Subject: Front coil-over strut for our pickup suspension kits

Hello,

We sell suspension kits to owners who load their pickups heavily and drive them on rough tracks. We need a front coil-over strut, meaning a spring and damper in one unit. It must arrive assembled, so that a garage can bolt it in without a spring compressor. We expect to sell 20,000 a year at a middle price.

At the top it bolts under the frame tower. The tower has three holes on a 116 mm circle for M10 x 1.25 fasteners, and the nuts can only be reached from above. The tower plate is up to 12 mm thick, with a 70 mm hole in its middle and 55 mm of free height above its underside. At the bottom an M14 bolt passes through a fork 42 mm wide inside, with ears of 25 mm radius. The lower arm swings, so both ends must allow some tilt.

With the wheel hanging, the tower's underside should be 460 to 570 mm from the lower bolt's centre. We need at least 90 mm of free travel. The strut has to fit inside a 160 mm cylinder and weigh no more than 12 kg.

Each strut carries 9 kN standing, and landings put 22 kN on the lower bolt. When a wheel drops into a hole, the strut alone has to stop it at full droop. The moving mass is about 110 kg, and we want no lasting damage.

Owners must be able to set the ride height over at least 25 mm, with the wheel hanging and a hand tool. They must also be able to change the firmness by hand from the wheel arch, in at least six settings that stay put. At 0.3 m/s in rebound we want at least 2 kN at the firmest setting and no more than 1 kN at the softest.

Expect salt, mud, stones, winters of -30 °C and oil at 100 °C.

Regards,
Product manager, suspension kits

**Design reasoning**

## What the truck does to the strut

Three cases set the sizes.

- **Landing.** The brief asks for 22 kN; I rate the lower eye at 25 kN. That matches the spring at full stroke with the bump stop crushed 6 mm: 184 mm × 96 N/mm = 17.7 kN, plus an estimated 7 kN from the stop.
- **Wheel drop.** With the damper at its firmest I estimate 200 bar above the piston. On a 32 mm piston and an 18 mm rod this gives 20 MPa × 550 mm² = 11 kN.
- **Hanging wheel.** The spring's preload stays inside the strut, so the rod and top mount must hold it.

## A spring that leaves room for the body

The spring is 78 mm inside and 356 mm free, with 15.5 mm wire and 7.5 active coils. Its rate is 81,500 × 15.5⁴ / (8 × 93.5³ × 7.5) = 96 N/mm. Fitted at 278 mm, it has 78 × 96 = 7.5 kN of preload.

Under 9 kN the strut sinks 16 mm as delivered, and about 50 mm with the collars at the bottom. The highest setting therefore leaves only 14 mm of droop, which is the price of full lift.

With the collars at the top and the stop crushed 12 mm, the spring carries 192 × 96 = 18.4 kN. Its stress is 8 × 18,400 × 93.5 / (π × 15.5³) = 1,180 MPa before curvature. This calls for peened and preset silicon-chrome wire of about 2,000 MPa; plain spring wire would take a set.

## Where the firmness control can be reached

| Choice | Taken | Alternative | Why it loses |
|---|---|---|---|
| Damper | Twin tube, gas charged | Single tube with floating piston | A stone dent reaches the piston's bore, and a control at the base still needs a second oil path |
| Firmness | Needle bypass low on the body | Needle through a hollow rod | Its knob would sit above the tower, out of reach from the wheel arch |
| Height | Threaded collars on a needle bearing | Collar turning directly against the spring | Adds about 7.5 kN × 0.15 × 47 mm = 53 Nm to the spanner torque |
| Bypass port | Transfer tube left thick round its port | Thin tube throughout | Hoop stress is 20 × 38 / (2 × 2) = 190 MPa; a hole roughly triples it, close to the 650 MPa yield |
| Top joint | Two rubber cushions | Spherical bearing | Exposed to salt and mud, and costs more |

Oil above the piston passes eight slots in the rod guide, runs down between the inner and transfer tubes, and meets the needle. Seven steps of 45° on a 1 mm pitch lift the needle 0.875 mm and open 3.6 mm². A sprung ball holds each of the eight settings.

## Valves that survive a dropped wheel

The piston and base valve each carry a stack of 0.3 mm discs under their ports and a sprung check disc on top. Two notches in the piston's first disc leave 2 × 1 × 0.3 = 0.6 mm² always open. A 0.1 mm shim lets the discs bend before a hard limit washer catches them.

At full droop a 48 mm polyester buffer meets the rod guide. It also keeps the piston 84 mm below the guide bush, centre to centre, to resist side load. The buffer sits on a collar and a wire ring in the rod, so the piston's M8 thread is spared the impact.

## Carrying the spring past the rubber

The upper seat's hub wall, 89 to 96 mm across, stands over the middle of the spring wire. It presses the plate directly against the tower outside the 70 mm hole. On the road the cushions therefore carry only damper and stop forces; when the wheel hangs, the upper one also holds the preload. A 31 mm spacer limits their squeeze.

Studs pressed into the plate suit nuts fitted from above. Their thread reaches 24 mm over the plate, enough for a 12 mm tower and a 9 mm nut.

At the bottom, bonded rubber in the eye allows tilt. The cap's 28 mm neck clears the fork's ears and sees 25,000 / 616 = 41 MPa.

## Making 20,000 a year

| Pieces | Material | Process and what it asks |
|---|---|---|
| Top plate | S355 | Blanked and pierced; stud holes reamed |
| Studs | 23MnB4 | Cold headed, rolled, hardened; thread run-out |
| Dished washers | C45 | Blanked, formed, hardened; generous radii |
| Upper seat | Aluminium A380 | Die-cast; even wall and draft |
| Coil spring | Spring steel | Coiled, ends ground, peened, preset |
| Collars, knob | Aluminium 6061-T6 | Turned, milled, anodised; open notches |
| Outer tube, cap, eye ring, thread sleeve | S355 | Turned and welded; room for the torch |
| Adjuster boss | S235 | Turned and welded; thread and seal bore cut afterwards |
| Inner tube; transfer tube | S355; 42CrMo4 | Drawn tube, machined; lead-ins for seals |
| Rod | 42CrMo4 | Turned, hardened, ground, chromed; threads outside the hard zone |
| Rebound collar | 42CrMo4 | Turned; lip staked under the wire ring |
| Piston, base valve, guide | Sintered steel | Pressed with straight ports; grooves turned |
| Discs, shims | Spring steel | Stamped from strip; plain outlines |
| Limit washers | C45 | Stamped, hardened, ground flat |
| Check springs; detent spring | Spring steel; stainless 301 | Coiled |
| Closure, check guides | 11SMnPb30 | Turned; standard seal grooves |
| Spacer, eye shell, eye sleeve | S355 | Cut from tube and turned |
| Valve housing; needle | Brass C360; stainless 303 | Turned; sealing faces and thread in one chucking |
| Cushions, eye bush; drain band; bump stop | NR; NBR; polyurethane rubber | Moulded; no deep undercuts |
| Spring pad | NR | Cut from sheet |
| Buffer; piston band | Polyester elastomer; filled PTFE | Injection moulded; turned |

Nuts, the valve bolt, screws, seals, O-rings, wire rings, the guide bush, the detent ball, the stop pin and the thrust bearing are bought to standard sizes.

## From welded body to loaded spring

1. Weld the body, finish the eye and boss, test for leaks, then paint.
2. Build the base valve with both tubes and lower it in; a taper mandrel aligns the port.
3. Build the rod and insert it, then fit the guide and closure.
4. Fill under vacuum through the boss, fit the adjuster and charge with nitrogen.
5. Press in the bump stop and eye bush; fit the knob, collars and bearing.
6. Compress the spring, stack the top mount, turn the studs to suit the eye and tighten the centre nut.

## Verdicts and weak spots

- **Tower and fork: met.** Three M10 x 1.25 studs on 116 mm; the stem rises 43.5 mm above the tower's underside; the eye takes an M14 bolt and its sleeve is 42 mm wide.
- **Ready assembled: met;** the rod, centre nut and buffer hold the spring's preload. How far the buffer creeps in storage, under 7,500 / 363 = 21 MPa, is still to be found.
- **Tilt at both ends: to be tested.** Rubber allows it at each end, but the angle isn't worked out. That needs the arm's swing, which we must ask of the buyer.
- **Hanging length: met,** 520 mm, and about 5 mm more as a hot buffer gives.
- **Travel: met,** 100 mm.
- **Room: met,** 140 mm at the plate; the knob reaches 50 mm from the axis at its softest setting.
- **Mass: met by estimate,** 10.6 kg.
- **Standing load: met,** with 14 to 50 mm of sink over the collars' travel.
- **Rough tracks: not shown.** The spring's fatigue life, with curvature counted, needs a sum and then a rig test.
- **22 kN landing: to be tested.** The eye is rated at 25 kN, but the bonded rubber needs proof. A stop crushed 12 mm would bring 18.4 + 16 = 34.4 kN, just over the rubber's estimated limit near 34 kN; how much stronger the eye bush must be has to be worked out before release.
- **Wheel drop without damage: missed in the worst case.** A soft-set drop from full bump is estimated at 45 kN at 20 °C and 55 kN hot. A 7 mm top plate would start to take a set near 42 kN; at 9 mm its limit is about 42 × (9/7)² = 69 kN. But the buffer may stay shorter, and the eye's rubber would see 55 − 7.5 = 47.5 kN against a limit near 34 kN. Before release the buffer must be longer, to bring its force below 34 + 7.5 = 41.5 kN, or 34 + 4.2 = 38.2 kN with the collars at the bottom, where the preload is 44 × 96 N. Its length has still to be worked out, and so has the room for it: with the bump stop crushed 12 mm, the rod's end clears the base valve's bolt by only 11.5 mm. A rig test must then prove plate, upper cushion, buffer and eye. The model still has the 48 mm buffer.
- **Height: met,** 36 mm, of which 32 mm has both collars on full thread; the torque is about 45 Nm.
- **Firmness settings: met,** eight.
- **Damping forces: to be tested.** Estimates are 2.4 kN firm and 0.6 kN soft.
- **Salt, mud, stones, cold and hot oil: to be tested.** The needle bearing has no seal in the model and should get one first.
- **Middle price: not costed.** The buyer's target and quotes for the parts are both needed.

design.py (build123d, millimetres) builds the pieces and their assembly, and ends with product, the parts list, where each made piece names the folder of its shop programs. Its other words: bodies: what moves as one, the first standing still; joins: how the copies of a body hold; joints: a tree, each at 0 in the pose drawn; after: joints that move first; holds_by: the pair that keeps a setting, or hand, or load; stops: copies that meet at the end of a range; followers: pushed along until they touch; springs: their two ends; order: each copy with the way it comes from, and how far; show: about six seconds of the product at work; stands: false if it is held, hung or bolted down; mounted: what a wall, door or bench holds; part_of: the larger machine; carries: the load of its use; yearly: how many are made in a year; spec: the ratings, loads, sizes and flows of such a product. Part 1 of 2:

FILE: design.py
"""Coil-over strut: a twin-tube gas damper with an eight-step bypass knob, two height collars and a three-stud top mount."""
import math

from build123d import *


# Names ending in _Z are heights along the strut, from the centre of the eye toward the top mount.
STROKE = 100  # until the bump stop touches
THREAD_CHAMFER = 1
EDGE = 0.5  # edge break
RUBBER_GRIP = 1  # interference of the pressed rubbers
LEAD_IN, BIG_LEAD_IN = 0.4, 1.5  # where an O-ring enters its bore

# Lower eye: the rubber is bonded between a barrelled sleeve and a shell, which is then swaged down on it
EYE_D, EYE_W, EYE_BORE, EYE_SLEEVE_D, EYE_SLEEVE_W = 50, 30, 38, 24, 42
SHELL_D, SHELL_W = EYE_BORE + 0.08, 33
SHELL_BORE, BARREL_D = 35.5, 26
BUSH_D = SHELL_BORE + 1.5  # as moulded, 16 % thicker than it sits: it stays in compression all round up to 25 kN
EYE_BOLT = 14.2  # for the lower arm's M14 bolt
BUSH_W, BUSH_WAIST = 32, 3  # the rubber, and the hollow in each of its faces, which the swaging fills

# Body
TUBE_D, TUBE_Z, TUBE_L = 55, 40, 322
TUBE_BORE = 49
TUBE_TOP_Z = TUBE_Z + TUBE_L
TUBE_SEAT_D, CAP_SEAT_L, GUIDE_SEAT_L = 49.5, 4, 36  # bored at both ends
PLUG_D = TUBE_SEAT_D - 0.1  # of cap, guide and closure
CAP_Z, CAP_NECK_D, CAP_NECK_Z, CAP_RIM = 20, 28, 27, 3.5  # the neck clears clevis ears of R25
WELD_BEVEL, CAP_POCKET_D, CAP_POCKET_H = 2, 20, 4  # the pocket takes the valve bolt's head
CLOSURE_M, CLOSURE_PITCH, CLOSURE_SEAT_L = 52, 1.5, 17
SLEEVE_M, SLEEVE_Z = 62, 150
SLEEVE_PITCH, SLEEVE_L = 2, 85
SLEEVE_BORE, SLEEVE_RELIEF_D, SLEEVE_RELIEF_L = TUBE_D + 0.3, 59, 4
SLEEVE_LAND_D, SLEEVE_LAND, SLEEVE_FOOT_D, SLEEVE_FOOT = 63, 8, 57, 4  # the land stops the lock collar

# Spring and collars
SPRING_BORE, SPRING_WIRE, SPRING_COILS, SPRING_FREE, SPRING_L = 78, 15.5, 7.5, 356, 278  # 96 N/mm; set for full lift, with 7.5 kN of preload
SPRING_D, SPRING_TURN = SPRING_BORE + 2 * SPRING_WIRE, -60
THRUST_D, THRUST_BORE, THRUST_H, RACE_T = 100, 75, 6, 1  # AXK 75100 between two AS washers: the collar turns under load with 45 Nm
PILOT_D, PILOT_H = THRUST_BORE - 0.2, THRUST_H + 10  # centres bearing and spring
SEAT_COLLAR_D, SEAT_COLLAR_T, SEAT_COLLAR_TURN = 102, 8, 40
LOCK_COLLAR_D, LOCK_COLLAR_T, LOCK_COLLAR_TURN = 98, 9, 20
NOTCHES, NOTCH_W, NOTCH_DEPTH = 8, 10, 6
NOTCH_R = 2.5  # round corners
LIMIT_WIRE, LIMIT_ROOT, LIMIT_GROOVE = 3.2, 56.8, 3.25  # a DIN 7993 A60 ring ends the seat collar's travel
LIMIT_RADIUS = (LIMIT_ROOT + LIMIT_WIRE) / 2

# Top mount
PLATE_D, PLATE_T, PLATE_TOP_Z = 140, 9, 520  # 9 thick, it takes a set only near 69 kN
PLATE_Z = PLATE_TOP_Z - PLATE_T
PLATE_BORE = 28
STUD_CIRCLE, STUD_ANGLE = 116, 97  # three M10 x 1.25 studs for the frame tower
STUD_M, STUD_PITCH, STUD_L, STUD_POINT_D, STUD_POINT_L = 10, 1.25, 35.5, 8, 2.5
STUD_HEAD_D, STUD_HEAD_H, STUD_KNURL_D, STUD_KNURL_L = 17, 4, 10.5, 4.5
KNURL_GRIP = 0.1  # on the blank; the rolled crests stand 0.35 further across and cut into the plate, but are drawn plain
STUD_BLANK_D, STUD_THREAD_FROM = 9.2, 6  # the rolled thread runs out inside the plate
PEG_HOLE, PEG_D, PEG_RADIUS, PEG_SPREAD, PEG_H = 13.5, 12.8, 40, 50, 6
SEAT_D, SEAT_T, SEAT_HUB_H, SEAT_EDGE = 128, 9, 13, 1
SEAT_HUB_D, SEAT_WALL, SEAT_BORE = 96, 3.5, 64  # the hub's wall stands over the middle of the wire
SEAT_PILOT_D, SEAT_PILOT_H, PEG_CORE_D = SPRING_BORE - 1, 12, 6
DRAFT, CORE_DRAFT = 1.5, 2.5
PAD_D, PAD_BORE, PAD_T = 116, 80, 1.5
SPRING_TOP_Z = PLATE_Z - SEAT_HUB_H - SEAT_WALL - PAD_T
SPRING_Z = SPRING_TOP_Z - SPRING_L
SEAT_COLLAR_Z = SPRING_Z - THRUST_H - SEAT_COLLAR_T
LOCK_COLLAR_Z = SEAT_COLLAR_Z - LOCK_COLLAR_T
LOWER_BY, RAISE_BY = LOCK_COLLAR_Z - SLEEVE_Z - SLEEVE_LAND, 2
LIMIT_Z = SPRING_Z - THRUST_H + PILOT_H + RAISE_BY + math.sqrt((LIMIT_WIRE / 2) ** 2 - (SLEEVE_M / 2 - LIMIT_RADIUS) ** 2)
CUSHION_D, CUSHION_H, CUSHION_R = 55, 11, 3
CUSHION_SQUEEZE = 2.5  # its crown is moulded so much higher than it sits
WASHER_D, WASHER_T, WASHER_FLAT_D, WASHER_DISH = 52, 3, 31, 3.5
STEM_M, STEM_PITCH, STEM_L, STEM_THREAD_L = 14, 1.5, 57, 28
STEM_HOLE = STEM_M + 0.2
TIP_D, TIP_L, TIP_FLATS, TIP_TURN = 12, 9.5, 10, 35
SPACER_D, SPACER_L = 20, PLATE_T + 2 * CUSHION_H  # limits the cushions' squeeze
SHOULDER_Z = PLATE_Z - CUSHION_H - WASHER_T

# O-ring glands for 20 % squeeze, with rings of 90 Shore A
BIG_CORD, BIG_GLAND, BIG_GROOVE = 2, 1.6, 2.7
SMALL_CORD, SMALL_GLAND, SMALL_GROOVE = 1.5, 1.2, 2

# Closure: it carries every seal to the outside at the tube's top end
CLOSURE_H, CLOSURE_NOSE_L, CLOSURE_RING, CLOSURE_BORE = 26, 12, 4.5, 18.4
CLOSURE_Z = TUBE_TOP_Z - CLOSURE_H
CUP_D, CUP_DEPTH = 44, 3  # takes the bump stop
KEY_HOLE_D, KEY_HOLE_DEPTH, KEY_RADIUS = 5, 6, 18  # for a pin spanner
SEAL_D, SEAL_H, SEAL_GROOVE, WIPER_H = 26, 5, 6, 8  # housing of an 18 x 26 rod seal and wiper
POOL_D, POOL_H = 41, 1  # leads the gas from the charging hole to the guide's bore
RETAINER_D, RETAINER_H, RETAINER_SLOT = SEAL_D - 0.2, 3, 3  # the guide's collar enters the seal's bore and shuts its groove
SEAL_FLOOR = RETAINER_H + SEAL_GROOVE
GAS_M, GAS_PITCH, GAS_SCREW_L, GAS_HEAD_D, GAS_HEAD_H, GAS_SEAL_T = 4, 0.7, 8, 7, 4, 1  # the screw that shuts the charging hole
GAS_RECESS_D, GAS_RECESS_H, GAS_THREAD_L = GAS_HEAD_D + 0.5, GAS_HEAD_H + GAS_SEAL_T + 0.3, GAS_SCREW_L + 1

# Inner and transfer tubes: both stand between base valve and guide, and the oil runs down between them
CYLINDER_BORE, INNER_D = 32, 36
TRANSFER_D, TRANSFER_BORE, TRANSFER_SEAT_D, TRANSFER_SEAT_L = 42, 38, 38.2, 12
PORT_WALL_D, PORT_WALL_L, PORT_TAPER = 47, 20, 5  # the transfer tube is left thick from its foot to so far past the port, and has no weld
PORT_MOUTH_D = 11.8  # leads the nose's O-ring into the port
TRANSFER_FLOAT = 0.2  # at each end, so that the port finds the adjuster's nose
SPIGOT_D, SPIGOT_H = CYLINDER_BORE - 0.1, 5  # enters the inner tube
HUB_D, HUB_H, HUB_RING = TRANSFER_SEAT_D - 0.1, 9, 4  # enters the transfer tube; its O-ring lies so far from the shoulder
HUB_ROOT = TRANSFER_SEAT_D - 2 * BIG_GLAND

# Rod guide
GUIDE_H, GUIDE_LAND, GUIDE_WAIST_D, GUIDE_BORE = 30, 8, 46, 18.6
GUIDE_Z = CLOSURE_Z - GUIDE_H
GUIDE_BUSH_BORE, GUIDE_BUSH_D, GUIDE_BUSH_L = 18, 20, 15
FEEDS, FEED_W, FEED_ROOT, FEED_H = 8, 4, 30.8, 1.5  # lead the oil round the inner tube's rim
STRIKE_D, STRIKE_H = FEED_ROOT - 0.2, 2  # a plain land stands before the feed slots and takes the rebound buffer
DRAIN_D, DRAIN_H = 2, 18
DRAIN_ROOT, DRAIN_GROOVE, DRAIN_BAND_T, DRAIN_BAND_W = 43, 5.4, 1.2, 5  # a band over the drain lets oil out and no gas in

# Bump stop: it gives 6 under 7 kN, and 12 under the 16 kN of a hard landing
BUMP_D = 47
BUMP_TIP_D, BUMP_CONE_L, BUMP_BORE = 36, 12, 20
BUMP_HOLLOW_D, BUMP_HOLLOW_H, BUMP_DRAIN_W = 30, 6, 5  # clears the wiper and lets water out
BUMP_Z = TUBE_TOP_Z - CUP_DEPTH
BUMP_L = SHOULDER_Z - STROKE - BUMP_Z

ROD_D = 17.95  # runs in an 18 mm bush

# Rod's inner end, piston and base valve
ROD_Z, ROD_EDGE = 244, 0.3
ROD_L = SHOULDER_Z - ROD_Z
PIN_M, PIN_PITCH, PIN_L, PIN_THREAD_L = 8, 1, 38, 11.5  # carries the piston; the thread ends inside the limit washer, so shim and discs centre on plain shank
BUFFER_D, BUFFER_H, BUFFER_GRIP = 28, 48, 0.4
STOP_D, STOP_H, RING_WIRE = 31, 7, 1.6
STOP_Z = GUIDE_Z - STRIKE_H - BUFFER_H - STOP_H
STOP_BORE, STOP_RECESS_D, STOP_RECESS_H = 18.1, 19.7, 1
LIP_T, LIP_H, LIP_MOUTH = 1, 1, 18.2  # staked in under the wire ring, so that the oil can't lift the collar off it
RING_Z = STOP_Z + STOP_RECESS_H - RING_WIRE / 2
PISTON_D, PISTON_H, BAND_ROOT, BAND_GROOVE = 31.6, 12, 30.2, 8.1
BAND_D, BAND_BORE, BAND_W = CYLINDER_BORE, BAND_ROOT + 0.05, BAND_GROOVE - 0.1  # a closed ring, stretched on warm and sized in a die
VALVE_HOLE, PORT_D, GALLERY_W, GALLERY_DEPTH = PIN_M + 0.1, 2.2, 2.5, 0.7
INNER_PORTS, INNER_CIRCLE, OUTER_PORTS, OUTER_CIRCLE = 6, 17.6, 12, 24.8
DISC_T, VALVE_DISC_D, BACKING_DISC_D = 0.3, 22, 18
BLEEDS, BLEED_W = 2, 1  # notches in the piston's first disc
SHIM_D, SHIM_T, LIMITER_D, LIMITER_T = 12, 0.1, 24, 2  # the discs bend over the shim, and meet the limit washer before they yield
LIMITER_HOLE = 8.4
CHECK_DISC_D, CHECK_DISC_T, CHECK_LIFT, WINDOWS, WINDOW_D = 29, 0.8, 1, 10, 3  # it lifts whole, from 0.2 bar
CHECK_NECK_D, CHECK_STOP_D, CHECK_FLANGE_D, CHECK_FLANGE_T, CHECK_H = 12, 14, 18, 1.7, 10
CHECK_HOLE = CHECK_NECK_D + 0.2
CHECK_SPRING_D, CHECK_WIRE, CHECK_COILS, CHECK_FREE = 16.4, 0.9, 2.5, 13
CHECK_SPRING_L = CHECK_H - CHECK_FLANGE_T - CHECK_DISC_T
PISTON_Z = ROD_Z - CHECK_H - PISTON_H
FOOT_D, FOOT_FLANGE, LEG_H, LEG_BORE, LEG_GAP = TRANSFER_D, 2, 7, 30, 10
FOOT_H = FOOT_FLANGE + HUB_H + SPIGOT_H
FOOT_Z, FOOT_SEAT_D = TUBE_Z + LEG_H, FOOT_D + 0.2
BOLT_L, BOLT_THREAD_L, NUT_H = 40, 22, 8  # the discs centre on the bolt's plain shank
INNER_Z, TRANSFER_Z = FOOT_Z + FOOT_FLANGE + HUB_H, FOOT_Z + FOOT_FLANGE + TRANSFER_FLOAT
INNER_L = GUIDE_Z + SPIGOT_H - INNER_Z
TRANSFER_L = INNER_L + 2 * (HUB_H - TRANSFER_FLOAT)

# Adjuster: its heights count from the face of the boss
KNOB_Z, BOSS_FACE = 83, 35.5
BOSS_D, BOSS_FOOT_D, BOSS_NECK, BOSS_H = 32, 36, 5.5, 15
BOSS_M, BOSS_PITCH, BOSS_PORT = 24, 1, 24.5
FLANGE_T = 3
HOUSING_NECK_D, HOUSING_THREAD_END, HOUSING_STEM_D, HOUSING_STEM_END = 22.4, -7.5, 11, -11.9
NOSE_HOLE, NOSE_END, NOSE_RING = 10, -16.3, -14.3  # the nose seals in the transfer tube's port
ORIFICE_D, ORIFICE_TOP, CHAMBER_D, OUTLETS, OUTLET_D, OUTLET_H = 3, -12, 7, 4, 2.5, -10.2
NEEDLE_M, NEEDLE_PITCH, NEEDLE_THREAD, NEEDLE_TAP_END = 10, 1, (-3.4, 0.6), -4.2
NEEDLE_DRILL_END = NEEDLE_TAP_END - 1.5 * NEEDLE_PITCH
NEEDLE_ANGLE = 60  # opens 0.5 mm2 a step, 3.6 mm2 in all
CLIP_BORE, CLIP_WIRE, CLIP_GROOVE, CLIP_H = 10.1, 0.8, 0.9, 1.8  # a DIN 7993 B10 ring in a plain mouth keeps the needle in
NEEDLE_POINT_D, NEEDLE_STEM_D, NEEDLE_LAND, NEEDLE_RING, NEEDLE_END_D = 1.5, 4, -9.7, -7.9, 6
NOSE_D, LAND_D, SHANK_D = NOSE_HOLE - 0.1, CHAMBER_D - 0.1, NEEDLE_END_D - 0.05
KNOB_D, KNOB_RIM, KNOB_H, KNOB_TOP_D, KNOB_GAP = 33, 6.5, 9, 22, 0.3
KNOB_BASE = FLANGE_T + KNOB_GAP
STEPS, SCALLOP_R, SCALLOP_DEPTH = 8, 8, 0.8
STEP = 360 / STEPS
MARK_W, BADGE_D, BADGE_DEPTH, TICK_FROM, TICK_FLOOR = 1, 19, 0.5, 12, 7.5
KNOB_HOLE_DEPTH, SET_SCREW_M, SET_SCREW_L, SET_SCREW_H = 6.5, 3, 12, 3.8
NEEDLE_TOP = KNOB_BASE + KNOB_HOLE_DEPTH - 0.5
BALL_D, DETENT_RADIUS, DETENT_HOLE, DETENT_FLOOR, DIMPLE_D, DIMPLE_SLOPE = 4, 8.2, 4.1, -6.5, 3, 45
DIMPLE_DEPTH = DIMPLE_D / 2 * math.tan(math.radians(DIMPLE_SLOPE))
BALL_H = KNOB_BASE + DIMPLE_DEPTH - BALL_D / 2 / math.cos(math.radians(DIMPLE_SLOPE))
DETENT_D, DETENT_WIRE, DETENT_COILS, DETENT_FREE = 3.8, 0.6, 7, 10.4  # 17 N at the first step, 13 at the last
DETENT_L = BALL_H - math.sqrt((BALL_D / 2) ** 2 - (DETENT_D / 2 - DETENT_WIRE) ** 2) - DETENT_FLOOR
DOWEL_D, DOWEL_L, DOWEL_RADIUS, DOWEL_ANGLE = 2, 6, 13.8, 90 - STEP / 2  # a spring pin, outside the O-ring's gland
TRACK_W, TRACK_DEPTH = 2.5, 3
TRACK_ARC = 360 - STEP - math.degrees((TRACK_W - DOWEL_D) / 2 / DOWEL_RADIUS)
SPANNER_HOLE_D, SPANNER_HOLE_DEPTH = 3, 4

UP = (Align.CENTER, Align.CENTER, Align.MIN)


def polar(radius, angle):
    return radius * math.cos(math.radians(angle)), radius * math.sin(math.radians(angle))


STUDS = [polar(STUD_CIRCLE / 2, 120 * k) for k in range(3)]
PORTS = [*(polar(INNER_CIRCLE / 2, 360 * k / INNER_PORTS) for k in range(INNER_PORTS)),
         *(polar(OUTER_CIRCLE / 2, 360 * (k + 0.5) / OUTER_PORTS) for k in range(OUTER_PORTS))]
PEGS = [polar(PEG_RADIUS, side * PEG_SPREAD) for side in (-1, 1)]


def section(*corners):
    """Half section for a revolve, from (diameter, z) corners."""
    return Face(Wire.make_polygon([(d / 2, 0, z) for d, z in corners]))


def barrel(d, z0, z1, mode=Mode.ADD):
    with Locations((0, 0, z0)):
        Cylinder(d / 2, z1 - z0, align=UP, mode=mode)


def bore(d, z0, z1):
    barrel(d, z0, z1, Mode.SUBTRACT)


def groove(root, outer, middle, width):
    z0, z1 = middle - width / 2, middle + width / 2
    revolve(section((root, z0), (outer, z0), (outer, z1), (root, z1)), Axis.Z, mode=Mode.SUBTRACT)


def taper(d0, z0, d1, z1, mode=Mode.ADD):
    with Locations((0, 0, z0)):
        Cone(d0 / 2, d1 / 2, z1 - z0, align=UP, mode=mode)


def rims(piece, *places):
    """The circular edges at the given (diameter, z)."""
    circles = piece.edges().filter_by(GeomType.CIRCLE)
    return [e for e in circles for d, z in places if abs(2 * e.radius - d) + (e.arc_center - Vector(0, 0, z)).length < 0.01]


def tube(d, hole, length, edge=0):
    with BuildPart() as piece:
        barrel(d, 0, length)
        bore(hole, 0, length)
        if edge:
            chamfer(piece.edges().filter_by(GeomType.CIRCLE), edge)
    return piece.part


# ---- Welded body

def make_outer_tube():
    mouth = TUBE_L - CLOSURE_SEAT_L
    with BuildPart() as piece:
        barrel(TUBE_D, 0, TUBE_L)
        bore(TUBE_BORE, 0, TUBE_L)
        bore(TUBE_SEAT_D, 0, CAP_SEAT_L + 1)
        bore(TUBE_SEAT_D, TUBE_L - GUIDE_SEAT_L, TUBE_L)
        bore(CLOSURE_M, mouth, TUBE_L)
        taper(TUBE_SEAT_D, mouth - BIG_LEAD_IN, CLOSURE_M - CLOSURE_PITCH, mouth, Mode.SUBTRACT)
        chamfer(rims(piece, (TUBE_D, TUBE_L)), EDGE)
        chamfer(rims(piece, (TUBE_D, 0)), WELD_BEVEL)
        with BuildSketch(Plane.YZ):
            with Locations((0, KNOB_Z - TUBE_Z)):
                Circle(BOSS_PORT / 2)
        extrude(amount=TUBE_D, mode=Mode.SUBTRACT)
    return piece.part


def make_base_cap(saddle=True):
    """Its origin is the centre of the eye."""
    with BuildPart() as piece:
        barrel(CAP_NECK_D, CAP_Z, CAP_NECK_Z)
        taper(CAP_NECK_D, CAP_NECK_Z, TUBE_D, TUBE_Z - CAP_RIM)
        barrel(TUBE_D, TUBE_Z - CAP_RIM, TUBE_Z)  # the tube stands on this shoulder
        barrel(PLUG_D, TUBE_Z, TUBE_Z + CAP_SEAT_L)
        bore(FOOT_SEAT_D, TUBE_Z, TUBE_Z + CAP_SEAT_L)  # centres the base valve
        bore(CAP_POCKET_D, TUBE_Z - CAP_POCKET_H, TUBE_Z)
        chamfer(rims(piece, (TUBE_D, TUBE_Z)), WELD_BEVEL)
        chamfer(rims(piece, (FOOT_SEAT_D, TUBE_Z + CAP_SEAT_L)), 1)
        if saddle:
            Cylinder(EYE_D / 2, TUBE_D, rotation=(90, 0, 0), mode=Mode.SUBTRACT)
    return piece.part


def make_eye_ring():
    return tube(EYE_D, EYE_BORE, EYE_W, EDGE)


def make_eye_shell(hole=SHELL_BORE):
    """With a wider hole it is the blank before swaging."""
    return tube(math.sqrt(SHELL_D ** 2 - SHELL_BORE ** 2 + hole ** 2), hole, SHELL_W, 0.3)


def make_eye_sleeve():
    end = (EYE_SLEEVE_W - SHELL_W) / 2
    with BuildPart() as piece:
        add(tube(EYE_SLEEVE_D, EYE_BOLT, EYE_SLEEVE_W, EDGE))
        barrel(BARREL_D, end, end + SHELL_W)
        bore(EYE_BOLT, 0, EYE_SLEEVE_W)
    return piece.part


def make_eye_bush():
    middle = (BUSH_D + BARREL_D) / 2
    with BuildPart() as piece:
        revolve(section((BARREL_D, 0), (BARREL_D + 1, 0), (middle, BUSH_WAIST), (BUSH_D - 1, 0), (BUSH_D, 0), (BUSH_D, BUSH_W),
                        (BUSH_D - 1, BUSH_W), (middle, BUSH_W - BUSH_WAIST), (BARREL_D + 1, BUSH_W), (BARREL_D, BUSH_W)), Axis.Z)
        fillet(rims(piece, (middle, BUSH_WAIST), (middle, BUSH_W - BUSH_WAIST)), 1.5)
    return piece.part


def make_thread_sleeve():
    with BuildPart() as piece:
        taper(SLEEVE_FOOT_D, 0, SLEEVE_LAND_D, SLEEVE_FOOT)
        barrel(SLEEVE_LAND_D, SLEEVE_FOOT, SLEEVE_LAND)
        barrel(SLEEVE_M, SLEEVE_LAND, SLEEVE_L)
        bore(SLEEVE_BORE, 0, SLEEVE_L)
        groove(SLEEVE_RELIEF_D, SLEEVE_M, SLEEVE_LAND + SLEEVE_RELIEF_L / 2, SLEEVE_RELIEF_L)
        chamfer(rims(piece, (SLEEVE_M, SLEEVE_L)), 1.5)
        groove(LIMIT_ROOT, SLEEVE_M, LIMIT_Z - SLEEVE_Z, LIMIT_GROOVE)
    return piece.part

def make_boss(saddle=True):
    flare = (BOSS_FOOT_D - BOSS_D) / 2
    with BuildPart() as piece:
        revolve(section((0, 0), (BOSS_D, 0), (BOSS_D, -BOSS_NECK), (BOSS_FOOT_D, -BOSS_NECK - flare),
                        (BOSS_FOOT_D, -BOSS_H), (0, -BOSS_H)), Axis.Z)
        bore(BOSS_M, -BOSS_H, 0)
        bore(HOUSING_NECK_D + 2 * SMALL_GLAND, -SMALL_GROOVE, 0)
        chamfer(rims(piece, (BOSS_D, 0)), EDGE)
        chamfer(rims(piece, (HOUSING_NECK_D + 2 * SMALL_GLAND, 0)), LEAD_IN)
        if saddle:
            with Locations((0, 0, -BOSS_FACE)):
                Cylinder(TUBE_D / 2, 2 * BOSS_D, rotation=(90, 0, 0), mode=Mode.SUBTRACT)
    return piece.part


# ---- Cylinder

def make_inner_tube():
    with BuildPart() as piece:
        add(tube(INNER_D, CYLINDER_BORE, INNER_L))
        for end, inward in ((0, 1), (INNER_L, -1)):  # lead-in for the piston's band
            revolve(section((0, end), (CYLINDER_BORE + 1, end), (CYLINDER_BORE, end + inward * BIG_LEAD_IN), (0, end + inward * BIG_LEAD_IN)),
                    Axis.Z, mode=Mode.SUBTRACT)
    return piece.part


def make_transfer_tube():
    port = KNOB_Z - TRANSFER_Z
    with BuildPart() as piece:
        barrel(TRANSFER_D, 0, TRANSFER_L)
        barrel(PORT_WALL_D, 0, port + PORT_WALL_L)
        taper(PORT_WALL_D, port + PORT_WALL_L, TRANSFER_D, port + PORT_WALL_L + PORT_TAPER)
        bore(TRANSFER_BORE, 0, TRANSFER_L)
        for end, inward in ((0, 1), (TRANSFER_L, -1)):  # seats of the O-rings; neither has to pass the port
            seat = end + inward * TRANSFER_SEAT_L
            revolve(section((0, end), (TRANSFER_SEAT_D + 1.4, end), (TRANSFER_SEAT_D, end + inward * BIG_LEAD_IN), (TRANSFER_SEAT_D, seat - inward),
                            (TRANSFER_BORE, seat), (0, seat)), Axis.Z, mode=Mode.SUBTRACT)
        with Locations(Plane.YZ.offset(PORT_WALL_D / 2)), Locations((0, port)):
            CounterSinkHole(NOSE_HOLE / 2, PORT_MOUTH_D / 2, PORT_WALL_D / 2, counter_sink_angle=90)
    return piece.part


def valve_ports(height, stock):
    """Inner ports lead down to the valve discs, outer ports up to the check disc; galleries join their mouths."""
    bore(VALVE_HOLE, -stock, height + stock)
    with Locations(*PORTS), Locations((0, 0, -stock)):
        Cylinder(PORT_D / 2, height + 2 * stock, align=UP, mode=Mode.SUBTRACT)
    mouth = GALLERY_W + 2 * (GALLERY_DEPTH + stock) * math.tan(math.radians(10))
    for circle, face, floor in ((INNER_CIRCLE, -stock, GALLERY_DEPTH), (INNER_CIRCLE, height + stock, height - GALLERY_DEPTH),
                                (OUTER_CIRCLE, height + stock, height - GALLERY_DEPTH)):
        revolve(section((circle - mouth, face), (circle + mouth, face), (circle + GALLERY_W, floor),
                        (circle - GALLERY_W, floor)), Axis.Z, mode=Mode.SUBTRACT)


def make_base_valve(stock=0):
    """With stock on its seats it is the blank as sintered."""
    shoulder = FOOT_FLANGE + HUB_H
    with BuildPart() as piece:
        barrel(FOOT_D, -LEG_H, 0)
        bore(LEG_BORE, -LEG_H, 0)
        chamfer(rims(piece, (FOOT_D, -LEG_H)), EDGE)
        with PolarLocations(0, 2, angular_range=180):
            Box(2 * FOOT_D, LEG_GAP, 2 * LEG_H, mode=Mode.SUBTRACT)
        barrel(FOOT_D, 0, shoulder if stock else FOOT_FLANGE)
        barrel(HUB_D, 0, shoulder)
        barrel(SPIGOT_D, 0, FOOT_H + stock)
        if stock:
            barrel(LEG_BORE, -stock, 0)
        else:
            groove(HUB_ROOT, HUB_D, FOOT_FLANGE + HUB_RING, BIG_GROOVE)
            chamfer(rims(piece, (HUB_D, shoulder)), EDGE)
        valve_ports(FOOT_H, stock)
    return piece.part


def make_piston(stock=0):
    """With stock on its seats it is the blank as sintered."""
    with BuildPart() as piece:
        barrel(PISTON_D, -stock, PISTON_H + stock)
        valve_ports(PISTON_H, stock)
        if not stock:
            groove(BAND_ROOT, PISTON_D, PISTON_H / 2, BAND_GROOVE)
    return piece.part


def make_piston_band():
    return tube(BAND_D, BAND_BORE, BAND_W)


def make_check_disc():
    with BuildPart() as piece:
        with BuildSketch():
            Circle(CHECK_DISC_D / 2)
            Circle(CHECK_HOLE / 2, mode=Mode.SUBTRACT)
            with PolarLocations(INNER_CIRCLE / 2, WINDOWS):
                Circle(WINDOW_D / 2, mode=Mode.SUBTRACT)
        extrude(amount=CHECK_DISC_T)
    return piece.part


def make_check_guide():
    with BuildPart() as piece:
        barrel(CHECK_NECK_D, 0, CHECK_H)
        barrel(CHECK_STOP_D, CHECK_DISC_T + CHECK_LIFT, CHECK_H)
        barrel(CHECK_FLANGE_D, CHECK_H - CHECK_FLANGE_T, CHECK_H)
        bore(VALVE_HOLE, 0, CHECK_H)
        chamfer(rims(piece, (VALVE_HOLE, CHECK_H)), EDGE)
    return piece.part


def make_check_spring():
    return tube(CHECK_SPRING_D, CHECK_SPRING_D - 2 * CHECK_WIRE, CHECK_SPRING_L)


def make_bleed_disc():
    with BuildPart() as piece:
        add(make_valve_disc())
        with BuildSketch():
            with PolarLocations(VALVE_DISC_D / 2, BLEEDS):
                SlotCenterToCenter(VALVE_DISC_D - INNER_CIRCLE, BLEED_W)
        extrude(amount=DISC_T, mode=Mode.SUBTRACT)
    return piece.part


def make_valve_disc():
    return tube(VALVE_DISC_D, VALVE_HOLE, DISC_T)


def make_backing_disc():
    return tube(BACKING_DISC_D, VALVE_HOLE, DISC_T)


def make_shim():
    return tube(SHIM_D, VALVE_HOLE, SHIM_T)


def make_limit_washer():
    return tube(LIMITER_D, LIMITER_HOLE, LIMITER_T)


def make_rod_guide(finished=True):
    shoulder = SPIGOT_H + HUB_H
    with BuildPart() as piece:
        barrel(STRIKE_D if finished else SPIGOT_D, -STRIKE_H, 0)
        barrel(SPIGOT_D, 0, SPIGOT_H)
        barrel(HUB_D if finished else HUB_D + 0.6, SPIGOT_H, shoulder)
        barrel(GUIDE_WAIST_D, shoulder, GUIDE_H)
        barrel(PLUG_D, GUIDE_H - GUIDE_LAND if finished else shoulder, GUIDE_H)
        barrel(RETAINER_D, GUIDE_H, GUIDE_H + RETAINER_H)
        bore(GUIDE_BORE, -STRIKE_H, GUIDE_H + RETAINER_H)
        with Locations((0, 0, GUIDE_H)):  # the gas passes under the seal's lips
            Box(SEAL_D, RETAINER_SLOT, RETAINER_H, align=UP, mode=Mode.SUBTRACT)
        if finished:
            bore(GUIDE_BUSH_D, -STRIKE_H, GUIDE_BUSH_L - STRIKE_H)  # the oil presses the bush against the shoulder
            chamfer(rims(piece, (HUB_D, SPIGOT_H), (PLUG_D, GUIDE_H - GUIDE_LAND)), EDGE)
            chamfer(rims(piece, (GUIDE_BUSH_D, -STRIKE_H), (STRIKE_D, -STRIKE_H), (SPIGOT_D, 0)), 0.3)
            groove(HUB_ROOT, HUB_D, shoulder - HUB_RING, BIG_GROOVE)
            groove(DRAIN_ROOT, GUIDE_WAIST_D, DRAIN_H, DRAIN_GROOVE)
            with BuildSketch(Plane.YZ):  # drains the seal chamber to the reservoir
                with Locations((0, DRAIN_H)):
                    Circle(DRAIN_D / 2)
            extrude(amount=PLUG_D, mode=Mode.SUBTRACT)
        with Locations((0, 0, -STRIKE_H)), PolarLocations(FEED_ROOT / 2, FEEDS, 180 / FEEDS):
            Box(HUB_H, FEED_W, STRIKE_H + SPIGOT_H + FEED_H, align=(Align.MIN, Align.CENTER, Align.MIN), mode=Mode.SUBTRACT)
    return piece.part


def make_drain_band():
    return tube(DRAIN_ROOT + 2 * DRAIN_BAND_T, DRAIN_ROOT - RUBBER_GRIP, DRAIN_BAND_W)


def make_closure():
    floor = CLOSURE_H - CUP_DEPTH
    with BuildPart() as piece:
        barrel(PLUG_D, 0, CLOSURE_NOSE_L)
        barrel(CLOSURE_M, CLOSURE_NOSE_L, CLOSURE_H)
        groove(TUBE_SEAT_D - 2 * BIG_GLAND, PLUG_D, CLOSURE_RING, BIG_GROOVE)
        bore(CLOSURE_BORE, 0, CLOSURE_H)
        bore(POOL_D, 0, POOL_H)
        bore(SEAL_D, 0, SEAL_FLOOR)
        bore(SEAL_D, floor - SEAL_H, CLOSURE_H)
        bore(CUP_D, floor, CLOSURE_H)
        chamfer(rims(piece, (CLOSURE_M, CLOSURE_NOSE_L), (CLOSURE_M, CLOSURE_H)), THREAD_CHAMFER)
        chamfer(rims(piece, (PLUG_D, 0), (CUP_D, CLOSURE_H)), EDGE)
        chamfer(rims(piece, (SEAL_D, POOL_H), (SEAL_D, floor)), LEAD_IN)
        with Locations((0, 0, floor)), PolarLocations(KEY_RADIUS, 2):
            Hole(KEY_HOLE_D / 2, KEY_HOLE_DEPTH)
        with Locations((0, KEY_RADIUS, floor)):  # nitrogen goes in here, and on past the drain's band to the reservoir
            CounterBoreHole(GAS_M / 2, GAS_RECESS_D / 2, GAS_RECESS_H, GAS_RECESS_H + GAS_THREAD_L)
            Hole((GAS_M - GAS_PITCH) / 2, floor)
    return piece.part


# ---- Rod

def make_rod():
    stem_end = ROD_L + STEM_L
    with BuildPart() as piece:
        barrel(PIN_M, -PIN_L, 0)
        barrel(ROD_D, 0, ROD_L)
        barrel(STEM_M, ROD_L, stem_end)
        barrel(TIP_D, stem_end, stem_end + TIP_L)
        chamfer(rims(piece, (PIN_M, -PIN_L), (STEM_M, stem_end), (TIP_D, stem_end + TIP_L)), 0.8)
        chamfer(rims(piece, (ROD_D, 0), (ROD_D, ROD_L)), ROD_EDGE)
        with Locations((0, 0, RING_Z - ROD_Z)):  # groove for a DIN 7993 A18 ring
            Torus(GUIDE_BUSH_BORE / 2, RING_WIRE / 2, mode=Mode.SUBTRACT)
        with Locations((0, 0, stem_end)), PolarLocations(TIP_FLATS / 2, 2):
            Box(TIP_D, TIP_D, TIP_L, align=(Align.MIN, Align.CENTER, Align.MIN), mode=Mode.SUBTRACT)
    return piece.part


def make_rebound_collar(mouth=LIP_MOUTH):
    """With a wider mouth it is the blank, before its lip is staked."""
    hole, recess, rim = STOP_BORE / 2, STOP_RECESS_D / 2, STOP_D / 2
    with BuildPart() as piece:
        with BuildSketch(Plane.XZ):
            with BuildLine():  # the seat has the wire's radius, and hoops the ring in its groove
                seat = RadiusArc((hole, STOP_RECESS_H), (recess, RING_Z - STOP_Z), RING_WIRE / 2)
                Polyline(seat @ 1, (recess, 0), (mouth / 2, -LIP_H), (mouth / 2 + LIP_T, -LIP_H), (recess + LIP_T, 0), (rim, 0),
                         (rim, STOP_H), (hole, STOP_H), seat @ 0)
            make_face()
        revolve(axis=Axis.Z)
        chamfer(rims(piece, (STOP_D, 0), (STOP_D, STOP_H)), EDGE)
    return piece.part


def make_rebound_buffer():
    with BuildPart() as piece:
        add(tube(BUFFER_D, ROD_D - BUFFER_GRIP, BUFFER_H))
        fillet(rims(piece, (BUFFER_D, 0), (BUFFER_D, BUFFER_H)), EDGE)
    return piece.part


def make_bump_stop():
    foot = CUP_D + RUBBER_GRIP
    with BuildPart() as piece:
        revolve(section((BUMP_HOLLOW_D, 0), (foot, 0), (foot, CUP_DEPTH + 1), (BUMP_D, CUP_DEPTH + 4), (BUMP_D, BUMP_L - BUMP_CONE_L),
                        (BUMP_TIP_D, BUMP_L), (BUMP_BORE, BUMP_L), (BUMP_BORE, 2 * BUMP_HOLLOW_H), (BUMP_HOLLOW_D, BUMP_HOLLOW_H)), Axis.Z)
        fillet(rims(piece, (BUMP_D, BUMP_L - BUMP_CONE_L), (BUMP_TIP_D, BUMP_L)), 2)
        Box(BUMP_D, BUMP_DRAIN_W, BUMP_HOLLOW_H - 0.5, align=UP, mode=Mode.SUBTRACT)
    return piece.part


# ---- Adjuster

def make_valve_housing():
    with BuildPart() as piece:
        barrel(BOSS_D, 0, FLANGE_T)
        barrel(HOUSING_NECK_D, -SMALL_GROOVE, 0)
        barrel(BOSS_M, HOUSING_THREAD_END, -SMALL_GROOVE)
        barrel(HOUSING_STEM_D, HOUSING_STEM_END, HOUSING_THREAD_END)
        barrel(NOSE_D, NOSE_END, HOUSING_STEM_END)
        groove(NOSE_HOLE - 2 * SMALL_GLAND, NOSE_HOLE, NOSE_RING, SMALL_GROOVE)
        bore(ORIFICE_D, NOSE_END, ORIFICE_TOP)
        bore(CHAMBER_D, ORIFICE_TOP, FLANGE_T)
        bore(NEEDLE_M, NEEDLE_TAP_END, FLANGE_T)
        bore(NEEDLE_M - NEEDLE_PITCH, NEEDLE_DRILL_END, FLANGE_T)
        bore(CLIP_BORE, CLIP_H, FLANGE_T)
        chamfer(rims(piece, (CHAMBER_D, NEEDLE_DRILL_END), (NOSE_D, NOSE_END)), 0.3)
        groove(NEEDLE_M, NEEDLE_M + CLIP_WIRE, CLIP_H, CLIP_GROOVE)
        chamfer(rims(piece, (BOSS_D, FLANGE_T), (BOSS_M, HOUSING_THREAD_END)), EDGE)
        with Locations((0, 0, OUTLET_H)), PolarLocations(0, OUTLETS // 2, angular_range=180):
            Cylinder(OUTLET_D / 2, BOSS_D, rotation=(0, 90, 0), mode=Mode.SUBTRACT)
        with Locations((0, -DETENT_RADIUS, FLANGE_T)):
            Hole(DETENT_HOLE / 2, FLANGE_T - DETENT_FLOOR)
        with Locations((0, 0, FLANGE_T)), PolarLocations(DETENT_RADIUS, 2):
            Hole(SPANNER_HOLE_D / 2, SPANNER_HOLE_DEPTH)
        with Locations((*polar(DOWEL_RADIUS, DOWEL_ANGLE), FLANGE_T)):
            Hole(DOWEL_D / 2, FLANGE_T)
    return piece.part


def make_needle():
    point, heel = (ORIFICE_TOP + (d - ORIFICE_D) / 2 / math.tan(math.radians(NEEDLE_ANGLE / 2)) for d in (NEEDLE_POINT_D, NEEDLE_STEM_D))
    with BuildPart() as piece:
        revolve(section((0, point), (NEEDLE_POINT_D, point), (NEEDLE_STEM_D, heel), (NEEDLE_STEM_D, NEEDLE_LAND), (0, NEEDLE_LAND)), Axis.Z)
        barrel(LAND_D, NEEDLE_LAND, NEEDLE_THREAD[0])
        barrel(NEEDLE_M, *NEEDLE_THREAD)
        barrel(SHANK_D, NEEDLE_THREAD[1], NEEDLE_TOP)
        groove(CHAMBER_D - 2 * SMALL_GLAND, CHAMBER_D, NEEDLE_RING, SMALL_GROOVE)
        chamfer(rims(piece, *[(NEEDLE_M, z) for z in NEEDLE_THREAD], (SHANK_D, NEEDLE_TOP)), EDGE)
    return piece.part


def make_knob(milled=True):
    with BuildPart() as piece:
        revolve(section((0, 0), (KNOB_D, 0), (KNOB_D, KNOB_RIM), (KNOB_TOP_D, KNOB_H), (0, KNOB_H)), Axis.Z)
        bore(NEEDLE_END_D, 0, KNOB_HOLE_DEPTH)
        if milled:
            with PolarLocations(KNOB_D / 2 - SCALLOP_DEPTH + SCALLOP_R, STEPS, STEP / 2):
                Cylinder(SCALLOP_R, KNOB_H, align=UP, mode=Mode.SUBTRACT)
            groove(BADGE_D, BADGE_D + 2 * MARK_W, KNOB_H, 2 * BADGE_DEPTH)
            with BuildSketch(Plane.XY.offset(TICK_FLOOR)):
                with PolarLocations((TICK_FROM + KNOB_D / 2) / 2, STEPS):
                    SlotCenterToCenter(KNOB_D / 2 - TICK_FROM, MARK_W)
            extrude(amount=KNOB_H, mode=Mode.SUBTRACT)
            with PolarLocations(DETENT_RADIUS, STEPS):
                Cone(DIMPLE_D / 2, 0, DIMPLE_DEPTH, align=UP, mode=Mode.SUBTRACT)
            with BuildSketch():  # the stop pin's track
                SlotArc(Edge.make_circle(DOWEL_RADIUS, start_angle=DOWEL_ANGLE - TRACK_ARC, end_angle=DOWEL_ANGLE), TRACK_W)
            extrude(amount=TRACK_DEPTH, mode=Mode.SUBTRACT)
            with BuildSketch(Plane.XZ):
                with Locations((0, SET_SCREW_H)):
                    Circle(SET_SCREW_M / 2)
            extrude(amount=-KNOB_D, mode=Mode.SUBTRACT)
    return piece.part


def make_detent_spring():
    return tube(DETENT_D, DETENT_D - 2 * DETENT_WIRE, DETENT_L)


# ---- Spring, collars and top mount

def make_coil_spring():
    return tube(SPRING_D, SPRING_BORE, SPRING_L)

def collar(d, thick, pilot=0):
    with BuildPart() as piece:
        barrel(d, 0, thick)
        if pilot:
            barrel(PILOT_D, thick, thick + pilot)
            chamfer(rims(piece, (PILOT_D, thick + pilot)), 2)
        bore(SLEEVE_M, 0, thick + pilot)
        chamfer(rims(piece, (d, 0), (d, thick)), EDGE)
        with BuildSketch():  # for a hook spanner
            with PolarLocations(d / 2, NOTCHES):
                RectangleRounded(2 * NOTCH_DEPTH, NOTCH_W, NOTCH_R)
        extrude(amount=thick, mode=Mode.SUBTRACT)
    return piece.part


def make_seat_collar():
    return collar(SEAT_COLLAR_D, SEAT_COLLAR_T, PILOT_H)


def make_lock_collar():
    return collar(LOCK_COLLAR_D, LOCK_COLLAR_T)


def make_upper_seat():
    """Die-cast and parted round its rim; z = 0 is the face on the plate."""
    flange, slope, core_slope = -SEAT_HUB_H, 2 * math.tan(math.radians(DRAFT)), 2 * math.tan(math.radians(CORE_DRAFT))
    parting, floor, lip = flange - SEAT_EDGE, flange - SEAT_WALL, flange - SEAT_T
    end, core_top = floor - SEAT_PILOT_H, PEG_H - SEAT_WALL
    hub_bore, lip_bore = SEAT_HUB_D - 2 * SEAT_WALL, SEAT_D - 2 * SEAT_WALL
    with BuildPart() as piece:
        revolve(section((hub_bore, 0), (SEAT_HUB_D, 0), (SEAT_HUB_D + 2, flange), (SEAT_D - 2 * SEAT_EDGE, flange), (SEAT_D, parting),
                        (SEAT_D - slope * SEAT_T, lip), (lip_bore + 1, lip), (lip_bore, floor), (SEAT_PILOT_D, floor), (SEAT_PILOT_D - 1.5, end),
                        (SEAT_BORE + 4, end), (SEAT_BORE, parting), (SEAT_BORE + SEAT_EDGE, flange), (hub_bore - 1.5, flange)), Axis.Z)
        fillet(rims(piece, (SEAT_HUB_D + 2, flange), (hub_bore - 1.5, flange)), 1.5)
        fillet(rims(piece, (lip_bore, floor), (SEAT_PILOT_D, floor)), 1)
        with Locations(*PEGS):
            taper(PEG_D + slope * SEAT_HUB_H, flange, PEG_D - slope * PEG_H, PEG_H)
            taper(PEG_CORE_D + core_slope * (core_top - end), end, PEG_CORE_D, core_top, Mode.SUBTRACT)
        fillet(piece.edges().filter_by_position(Axis.Z, core_top, PEG_H).filter_by(GeomType.CIRCLE), 1)
    return piece.part


def make_spring_pad():
    return tube(PAD_D, PAD_BORE, PAD_T)


def make_top_plate():
    with BuildPart() as piece:
        with BuildSketch():
            Circle(PLATE_D / 2)
            Circle(PLATE_BORE / 2, mode=Mode.SUBTRACT)
            with Locations(*STUDS):
                Circle((STUD_KNURL_D - KNURL_GRIP) / 2, mode=Mode.SUBTRACT)
            with Locations(*PEGS):
                Circle(PEG_HOLE / 2, mode=Mode.SUBTRACT)
        extrude(amount=PLATE_T)
    return piece.part


def make_stud():
    with BuildPart() as piece:
        revolve(section((0, -STUD_HEAD_H), (STUD_HEAD_D, -STUD_HEAD_H), (STUD_HEAD_D, 0), (STUD_KNURL_D, 0), (STUD_KNURL_D, STUD_KNURL_L),
                        (STUD_BLANK_D, STUD_KNURL_L + 0.8), (STUD_BLANK_D, STUD_THREAD_FROM), (STUD_M, STUD_THREAD_FROM + 0.4),
                        (STUD_M, STUD_L - STUD_POINT_L), (STUD_POINT_D, STUD_L - STUD_POINT_L + 1), (STUD_POINT_D - 1, STUD_L), (0, STUD_L)), Axis.Z)
        fillet(rims(piece, (STUD_HEAD_D, -STUD_HEAD_H)), 1)
    return piece.part


def make_cushion():
    crown = CUSHION_H + CUSHION_SQUEEZE
    with BuildPart() as piece:
        revolve(section((SPACER_D, -PLATE_T / 2), (PLATE_BORE, -PLATE_T / 2), (PLATE_BORE, 0), (CUSHION_D, 0),
                        (CUSHION_D, CUSHION_H - WASHER_DISH - 0.5), (WASHER_D, CUSHION_H - WASHER_DISH), (WASHER_FLAT_D, crown),
                        (SPACER_D, crown)), Axis.Z)
        fillet(rims(piece, (CUSHION_D, 0)), CUSHION_R)
        fillet(rims(piece, (CUSHION_D, CUSHION_H - WASHER_DISH - 0.5)), 1.5)
    return piece.part


def dish(d):
    """The dished washer's shell, out to diameter d; z = 0 is the face on the cushion."""
    slope = math.atan2(WASHER_DISH, (WASHER_D - WASHER_FLAT_D) / 2)
    drop = (d - WASHER_FLAT_D) / 2 * math.tan(slope)
    knee = WASHER_FLAT_D + 2 * WASHER_T * math.tan(slope / 2)
    with BuildPart() as piece:
        revolve(section((0, 0), (WASHER_FLAT_D, 0), (d, -drop), (d, WASHER_T / math.cos(slope) - drop), (knee, WASHER_T), (0, WASHER_T)), Axis.Z)
        fillet(rims(piece, (WASHER_FLAT_D, 0)), 2 * WASHER_T)
        fillet(rims(piece, (knee, WASHER_T)), 3 * WASHER_T)
    return piece.part


def make_dished_washer():
    with BuildPart() as piece:
        add(dish(WASHER_D))
        bore(STEM_HOLE, 0, WASHER_T)
    return piece.part


def make_spacer():
    return tube(SPACER_D, STEM_HOLE, SPACER_L, 0.3)


# ---- Bought parts

def hexagon(flats, z0, z1):
    with BuildPart() as piece:
        with BuildSketch(Plane.XY.offset(z0)):
            RegularPolygon(flats / 2, 6, major_radius=False)
        extrude(amount=z1 - z0)
        revolve(section((0, z0), (1.2 * flats, z0), (1.2 * flats, z1 - 0.07 * flats), (0.96 * flats, z1), (0, z1)), Axis.Z, mode=Mode.INTERSECT)
    return piece.part


def flange_nut(thread, flats, flange, height, crown=0):
    with BuildPart() as piece:
        add(hexagon(flats, 0, height))
        revolve(section((0, 0), (flange, 0), (flange, 0.15 * thread), (flats - 1, 0.32 * thread), (0, 0.32 * thread)), Axis.Z)
        if crown:
            barrel(flats - 1, height, height + crown)
            fillet(rims(piece, (flats - 1, height + crown)), 1.5)
        bore(thread, 0, height + crown)
    return piece.part


def make_stud_nut():
    return flange_nut(STUD_M, 14, 20, 9)


def make_centre_nut():
    return flange_nut(STEM_M, 21, 29.5, 13, crown=4)


def make_valve_nut():
    with BuildPart() as piece:
        add(hexagon(13, 0, NUT_H - 2))
        taper(12.4, NUT_H - 2, 10.4, NUT_H)
        bore(PIN_M, 0, NUT_H)
    return piece.part


def make_valve_bolt():
    with BuildPart() as piece:
        add(hexagon(13, 0, 5.3))
        barrel(PIN_M, -BOLT_L, 0)
    return piece.part


def make_set_screw():
    with BuildPart() as piece:
        barrel(SET_SCREW_M, -SET_SCREW_L, 0)
        chamfer(rims(piece, (SET_SCREW_M, -SET_SCREW_L)), 0.35)
        with BuildSketch():
            RegularPolygon(0.75, 6, major_radius=False)
        extrude(amount=-2, mode=Mode.SUBTRACT)
    return piece.part


def make_gas_screw():
    with BuildPart() as piece:
        barrel(GAS_M, -GAS_SCREW_L, 0)
        barrel(GAS_HEAD_D, 0, GAS_HEAD_H)
        with BuildSketch(Plane.XY.offset(GAS_HEAD_H)):
            RegularPolygon(1.5, 6, major_radius=False)
        extrude(amount=-2.2, mode=Mode.SUBTRACT)
    return piece.part


def make_stop_pin():
    with BuildPart() as piece:
        add(tube(DOWEL_D, DOWEL_D - 0.8, DOWEL_L))
        Box(0.24, DOWEL_D, DOWEL_L, align=(Align.CENTER, Align.MAX, Align.MIN), mode=Mode.SUBTRACT)
    return piece.part


def make_wiper():
    with BuildPart() as piece:
        revolve(section((ROD_D + 1, 0), (SEAL_D, 0), (SEAL_D, SEAL_H), (ROD_D + 4, SEAL_H), (ROD_D + 1, WIPER_H), (ROD_D, WIPER_H),
                        (ROD_D, WIPER_H - 1)), Axis.Z)
    return piece.part


def make_rod_seal():
    """A U-cup on the rod, its lips toward +z."""
    middle = (ROD_D + SEAL_D) / 2
    with BuildPart() as piece:
        revolve(section((ROD_D + 0.4, 0), (SEAL_D, 0), (SEAL_D, SEAL_H), (middle + 1.6, SEAL_H), (middle, SEAL_H / 2), (middle - 1.6, SEAL_H),
                        (ROD_D, SEAL_H), (ROD_D, SEAL_H - 1.5)), Axis.Z)
    return piece.part


def o_ring(hole, cord):
    return Torus((hole + cord) / 2, cord / 2)


# ---- Assembly: the strut lies along y, top mount toward -y, knob up

AXIS_H = PLATE_D / 2
TOP, BOTTOM, ABOVE = [0, -1, 0], [0, 1, 0], [0, 0, 1]


def point(z, x=0, up=0):
    return [x, PLATE_TOP_Z - z, AXIS_H + up]


def at(z, turn=0, flip=False):
    return Location(point(z), (90, 0, 0)) * Rot(0, 0, turn) * Rot(180 * flip, 0, 0)


def in_eye(width):
    return Location(point(0, -width / 2), (0, 90, 0))


def on_boss(h=0, x=0, y=0):
    return Location(point(KNOB_Z - y, x, BOSS_FACE + h))


def names(piece, *numbers):
    return [f"{piece}-{n}" for n in numbers]


def put(way, travel, *copies):
    """One step for each copy, all from the same side."""
    return [{"put": [c], "from": way, "travel": travel} for c in copies]


def thread(male, d, pitch, z0, z1):
    return {"male": male, "d": d, "pitch": pitch, "from": [0, 0, z0], "to": [0, 0, z1]}


def made(material, finish, **more):
    return {"material": material, "finish": finish, **more}


# Each valve: underside, top, number of bleed, valve and backing discs. With the needle shut: 2.4 kN rebound and 0.6 kN bump at 0.3 m/s;
# a wheel that drops from full bump reaches 1.9 m/s, 200 bar and 1220 MPa in the discs
VALVES = [(PISTON_Z, PISTON_Z + PISTON_H, 1, 8, 3), (FOOT_Z, FOOT_Z + FOOT_H, 0, 6, 2)]
SEATS_Z = [top for under, top, *counts in VALVES]
STACK_Z = [under - sum(counts) * DISC_T for under, top, *counts in VALVES]
CLAMP = SHIM_T + LIMITER_T
GAS_Z = BUMP_Z - GAS_RECESS_H

if __name__ == "__main__":
    stud, stud_nut, cushion, washer = make_stud(), make_stud_nut(), make_cushion(), make_dished_washer()
    check_disc, check_guide, check_spring = make_check_disc(), make_check_guide(), make_check_spring()
    valve_disc, backing_disc, shim = make_valve_disc(), make_backing_disc(), make_shim()
    limiter, tube_ring = make_limit_washer(), o_ring(34, BIG_CORD)
    assembly = Compound(children=[
        at(PLATE_Z, STUD_ANGLE) * make_top_plate(),  # Top plate-1
        *[at(PLATE_Z, STUD_ANGLE) * Pos(p) * stud for p in STUDS],  # Stud
        *[at(PLATE_TOP_Z, STUD_ANGLE) * Pos(p) * Rot(0, 0, a) * stud_nut for p, a in zip(STUDS, (25, 15, 35))],  # Stud nut
        at(PLATE_Z, STUD_ANGLE) * make_upper_seat(),  # Upper seat-1
        at(SPRING_TOP_Z) * make_spring_pad(),  # Spring pad-1
        at(PLATE_Z, flip=True) * cushion,  # Cushion-1
        at(PLATE_TOP_Z) * cushion,  # Cushion-2
        at(PLATE_Z - CUSHION_H, flip=True) * washer,  # Dished washer-1
        at(PLATE_TOP_Z + CUSHION_H) * washer,  # Dished washer-2
        at(PLATE_Z - CUSHION_H) * make_spacer(),  # Spacer-1
        at(PLATE_TOP_Z + CUSHION_H + WASHER_T) * make_centre_nut(),  # Centre nut-1
        at(ROD_Z, TIP_TURN) * make_rod(),  # Rod-1
        at(RING_Z) * Torus(GUIDE_BUSH_BORE / 2, RING_WIRE / 2, major_angle=338),  # Snap ring-1
        at(STOP_Z) * make_rebound_collar(),  # Rebound collar-1
        at(STOP_Z + STOP_H) * make_rebound_buffer(),  # Rebound buffer-1
        at(PISTON_Z) * make_piston(),  # Piston-1
        at(PISTON_Z + (PISTON_H - BAND_W) / 2) * make_piston_band(),  # Piston band-1
        at(STACK_Z[0] - CLAMP, flip=True) * make_valve_nut(),  # Piston nut-1
        at(PISTON_Z - DISC_T) * make_bleed_disc(),  # Bleed disc-1
        *[at(z) * check_disc for z in SEATS_Z],  # Check disc
        *[at(z) * check_guide for z in SEATS_Z],  # Check guide
        *[at(z + CHECK_DISC_T) * check_spring for z in SEATS_Z],  # Check spring
        *[at(under - (bleed + k + 1) * DISC_T) * valve_disc for under, top, bleed, discs, backing in VALVES for k in range(discs)],  # Valve disc
        *[at(z + k * DISC_T) * backing_disc for z, (*_, backing) in zip(STACK_Z, VALVES) for k in reversed(range(backing))],  # Backing disc
        *[at(z - SHIM_T) * shim for z in STACK_Z],  # Shim
        *[at(z - CLAMP) * limiter for z in STACK_Z],  # Limit washer
        at(FOOT_Z) * make_base_valve(),  # Base valve-1
        at(STACK_Z[1] - CLAMP, flip=True) * make_valve_bolt(),  # Valve bolt-1
        at(SEATS_Z[1] + CHECK_H) * make_valve_nut(),  # Valve nut-1
        at(TUBE_Z, 90) * make_outer_tube(),  # Outer tube-1
        at(0, 90) * make_base_cap(),  # Base cap-1
        in_eye(EYE_W) * make_eye_ring(),  # Eye ring-1
        in_eye(SHELL_W) * make_eye_shell(),  # Eye shell-1
        in_eye(BUSH_W) * make_eye_bush(),  # Eye bush-1
        in_eye(EYE_SLEEVE_W) * make_eye_sleeve(),  # Eye sleeve-1
        at(SLEEVE_Z) * make_thread_sleeve(),  # Thread sleeve-1
        at(LIMIT_Z) * Torus(LIMIT_RADIUS, LIMIT_WIRE / 2, major_angle=340),  # Limit ring-1
        at(INNER_Z) * make_inner_tube(),  # Inner tube-1
        *[at(z) * tube_ring for z in (FOOT_Z + FOOT_FLANGE + HUB_RING, GUIDE_Z + SPIGOT_H + HUB_H - HUB_RING)],  # Tube ring
        at(TRANSFER_Z, 90) * make_transfer_tube(),  # Transfer tube-1
        at(GUIDE_Z) * make_rod_guide(),  # Rod guide-1
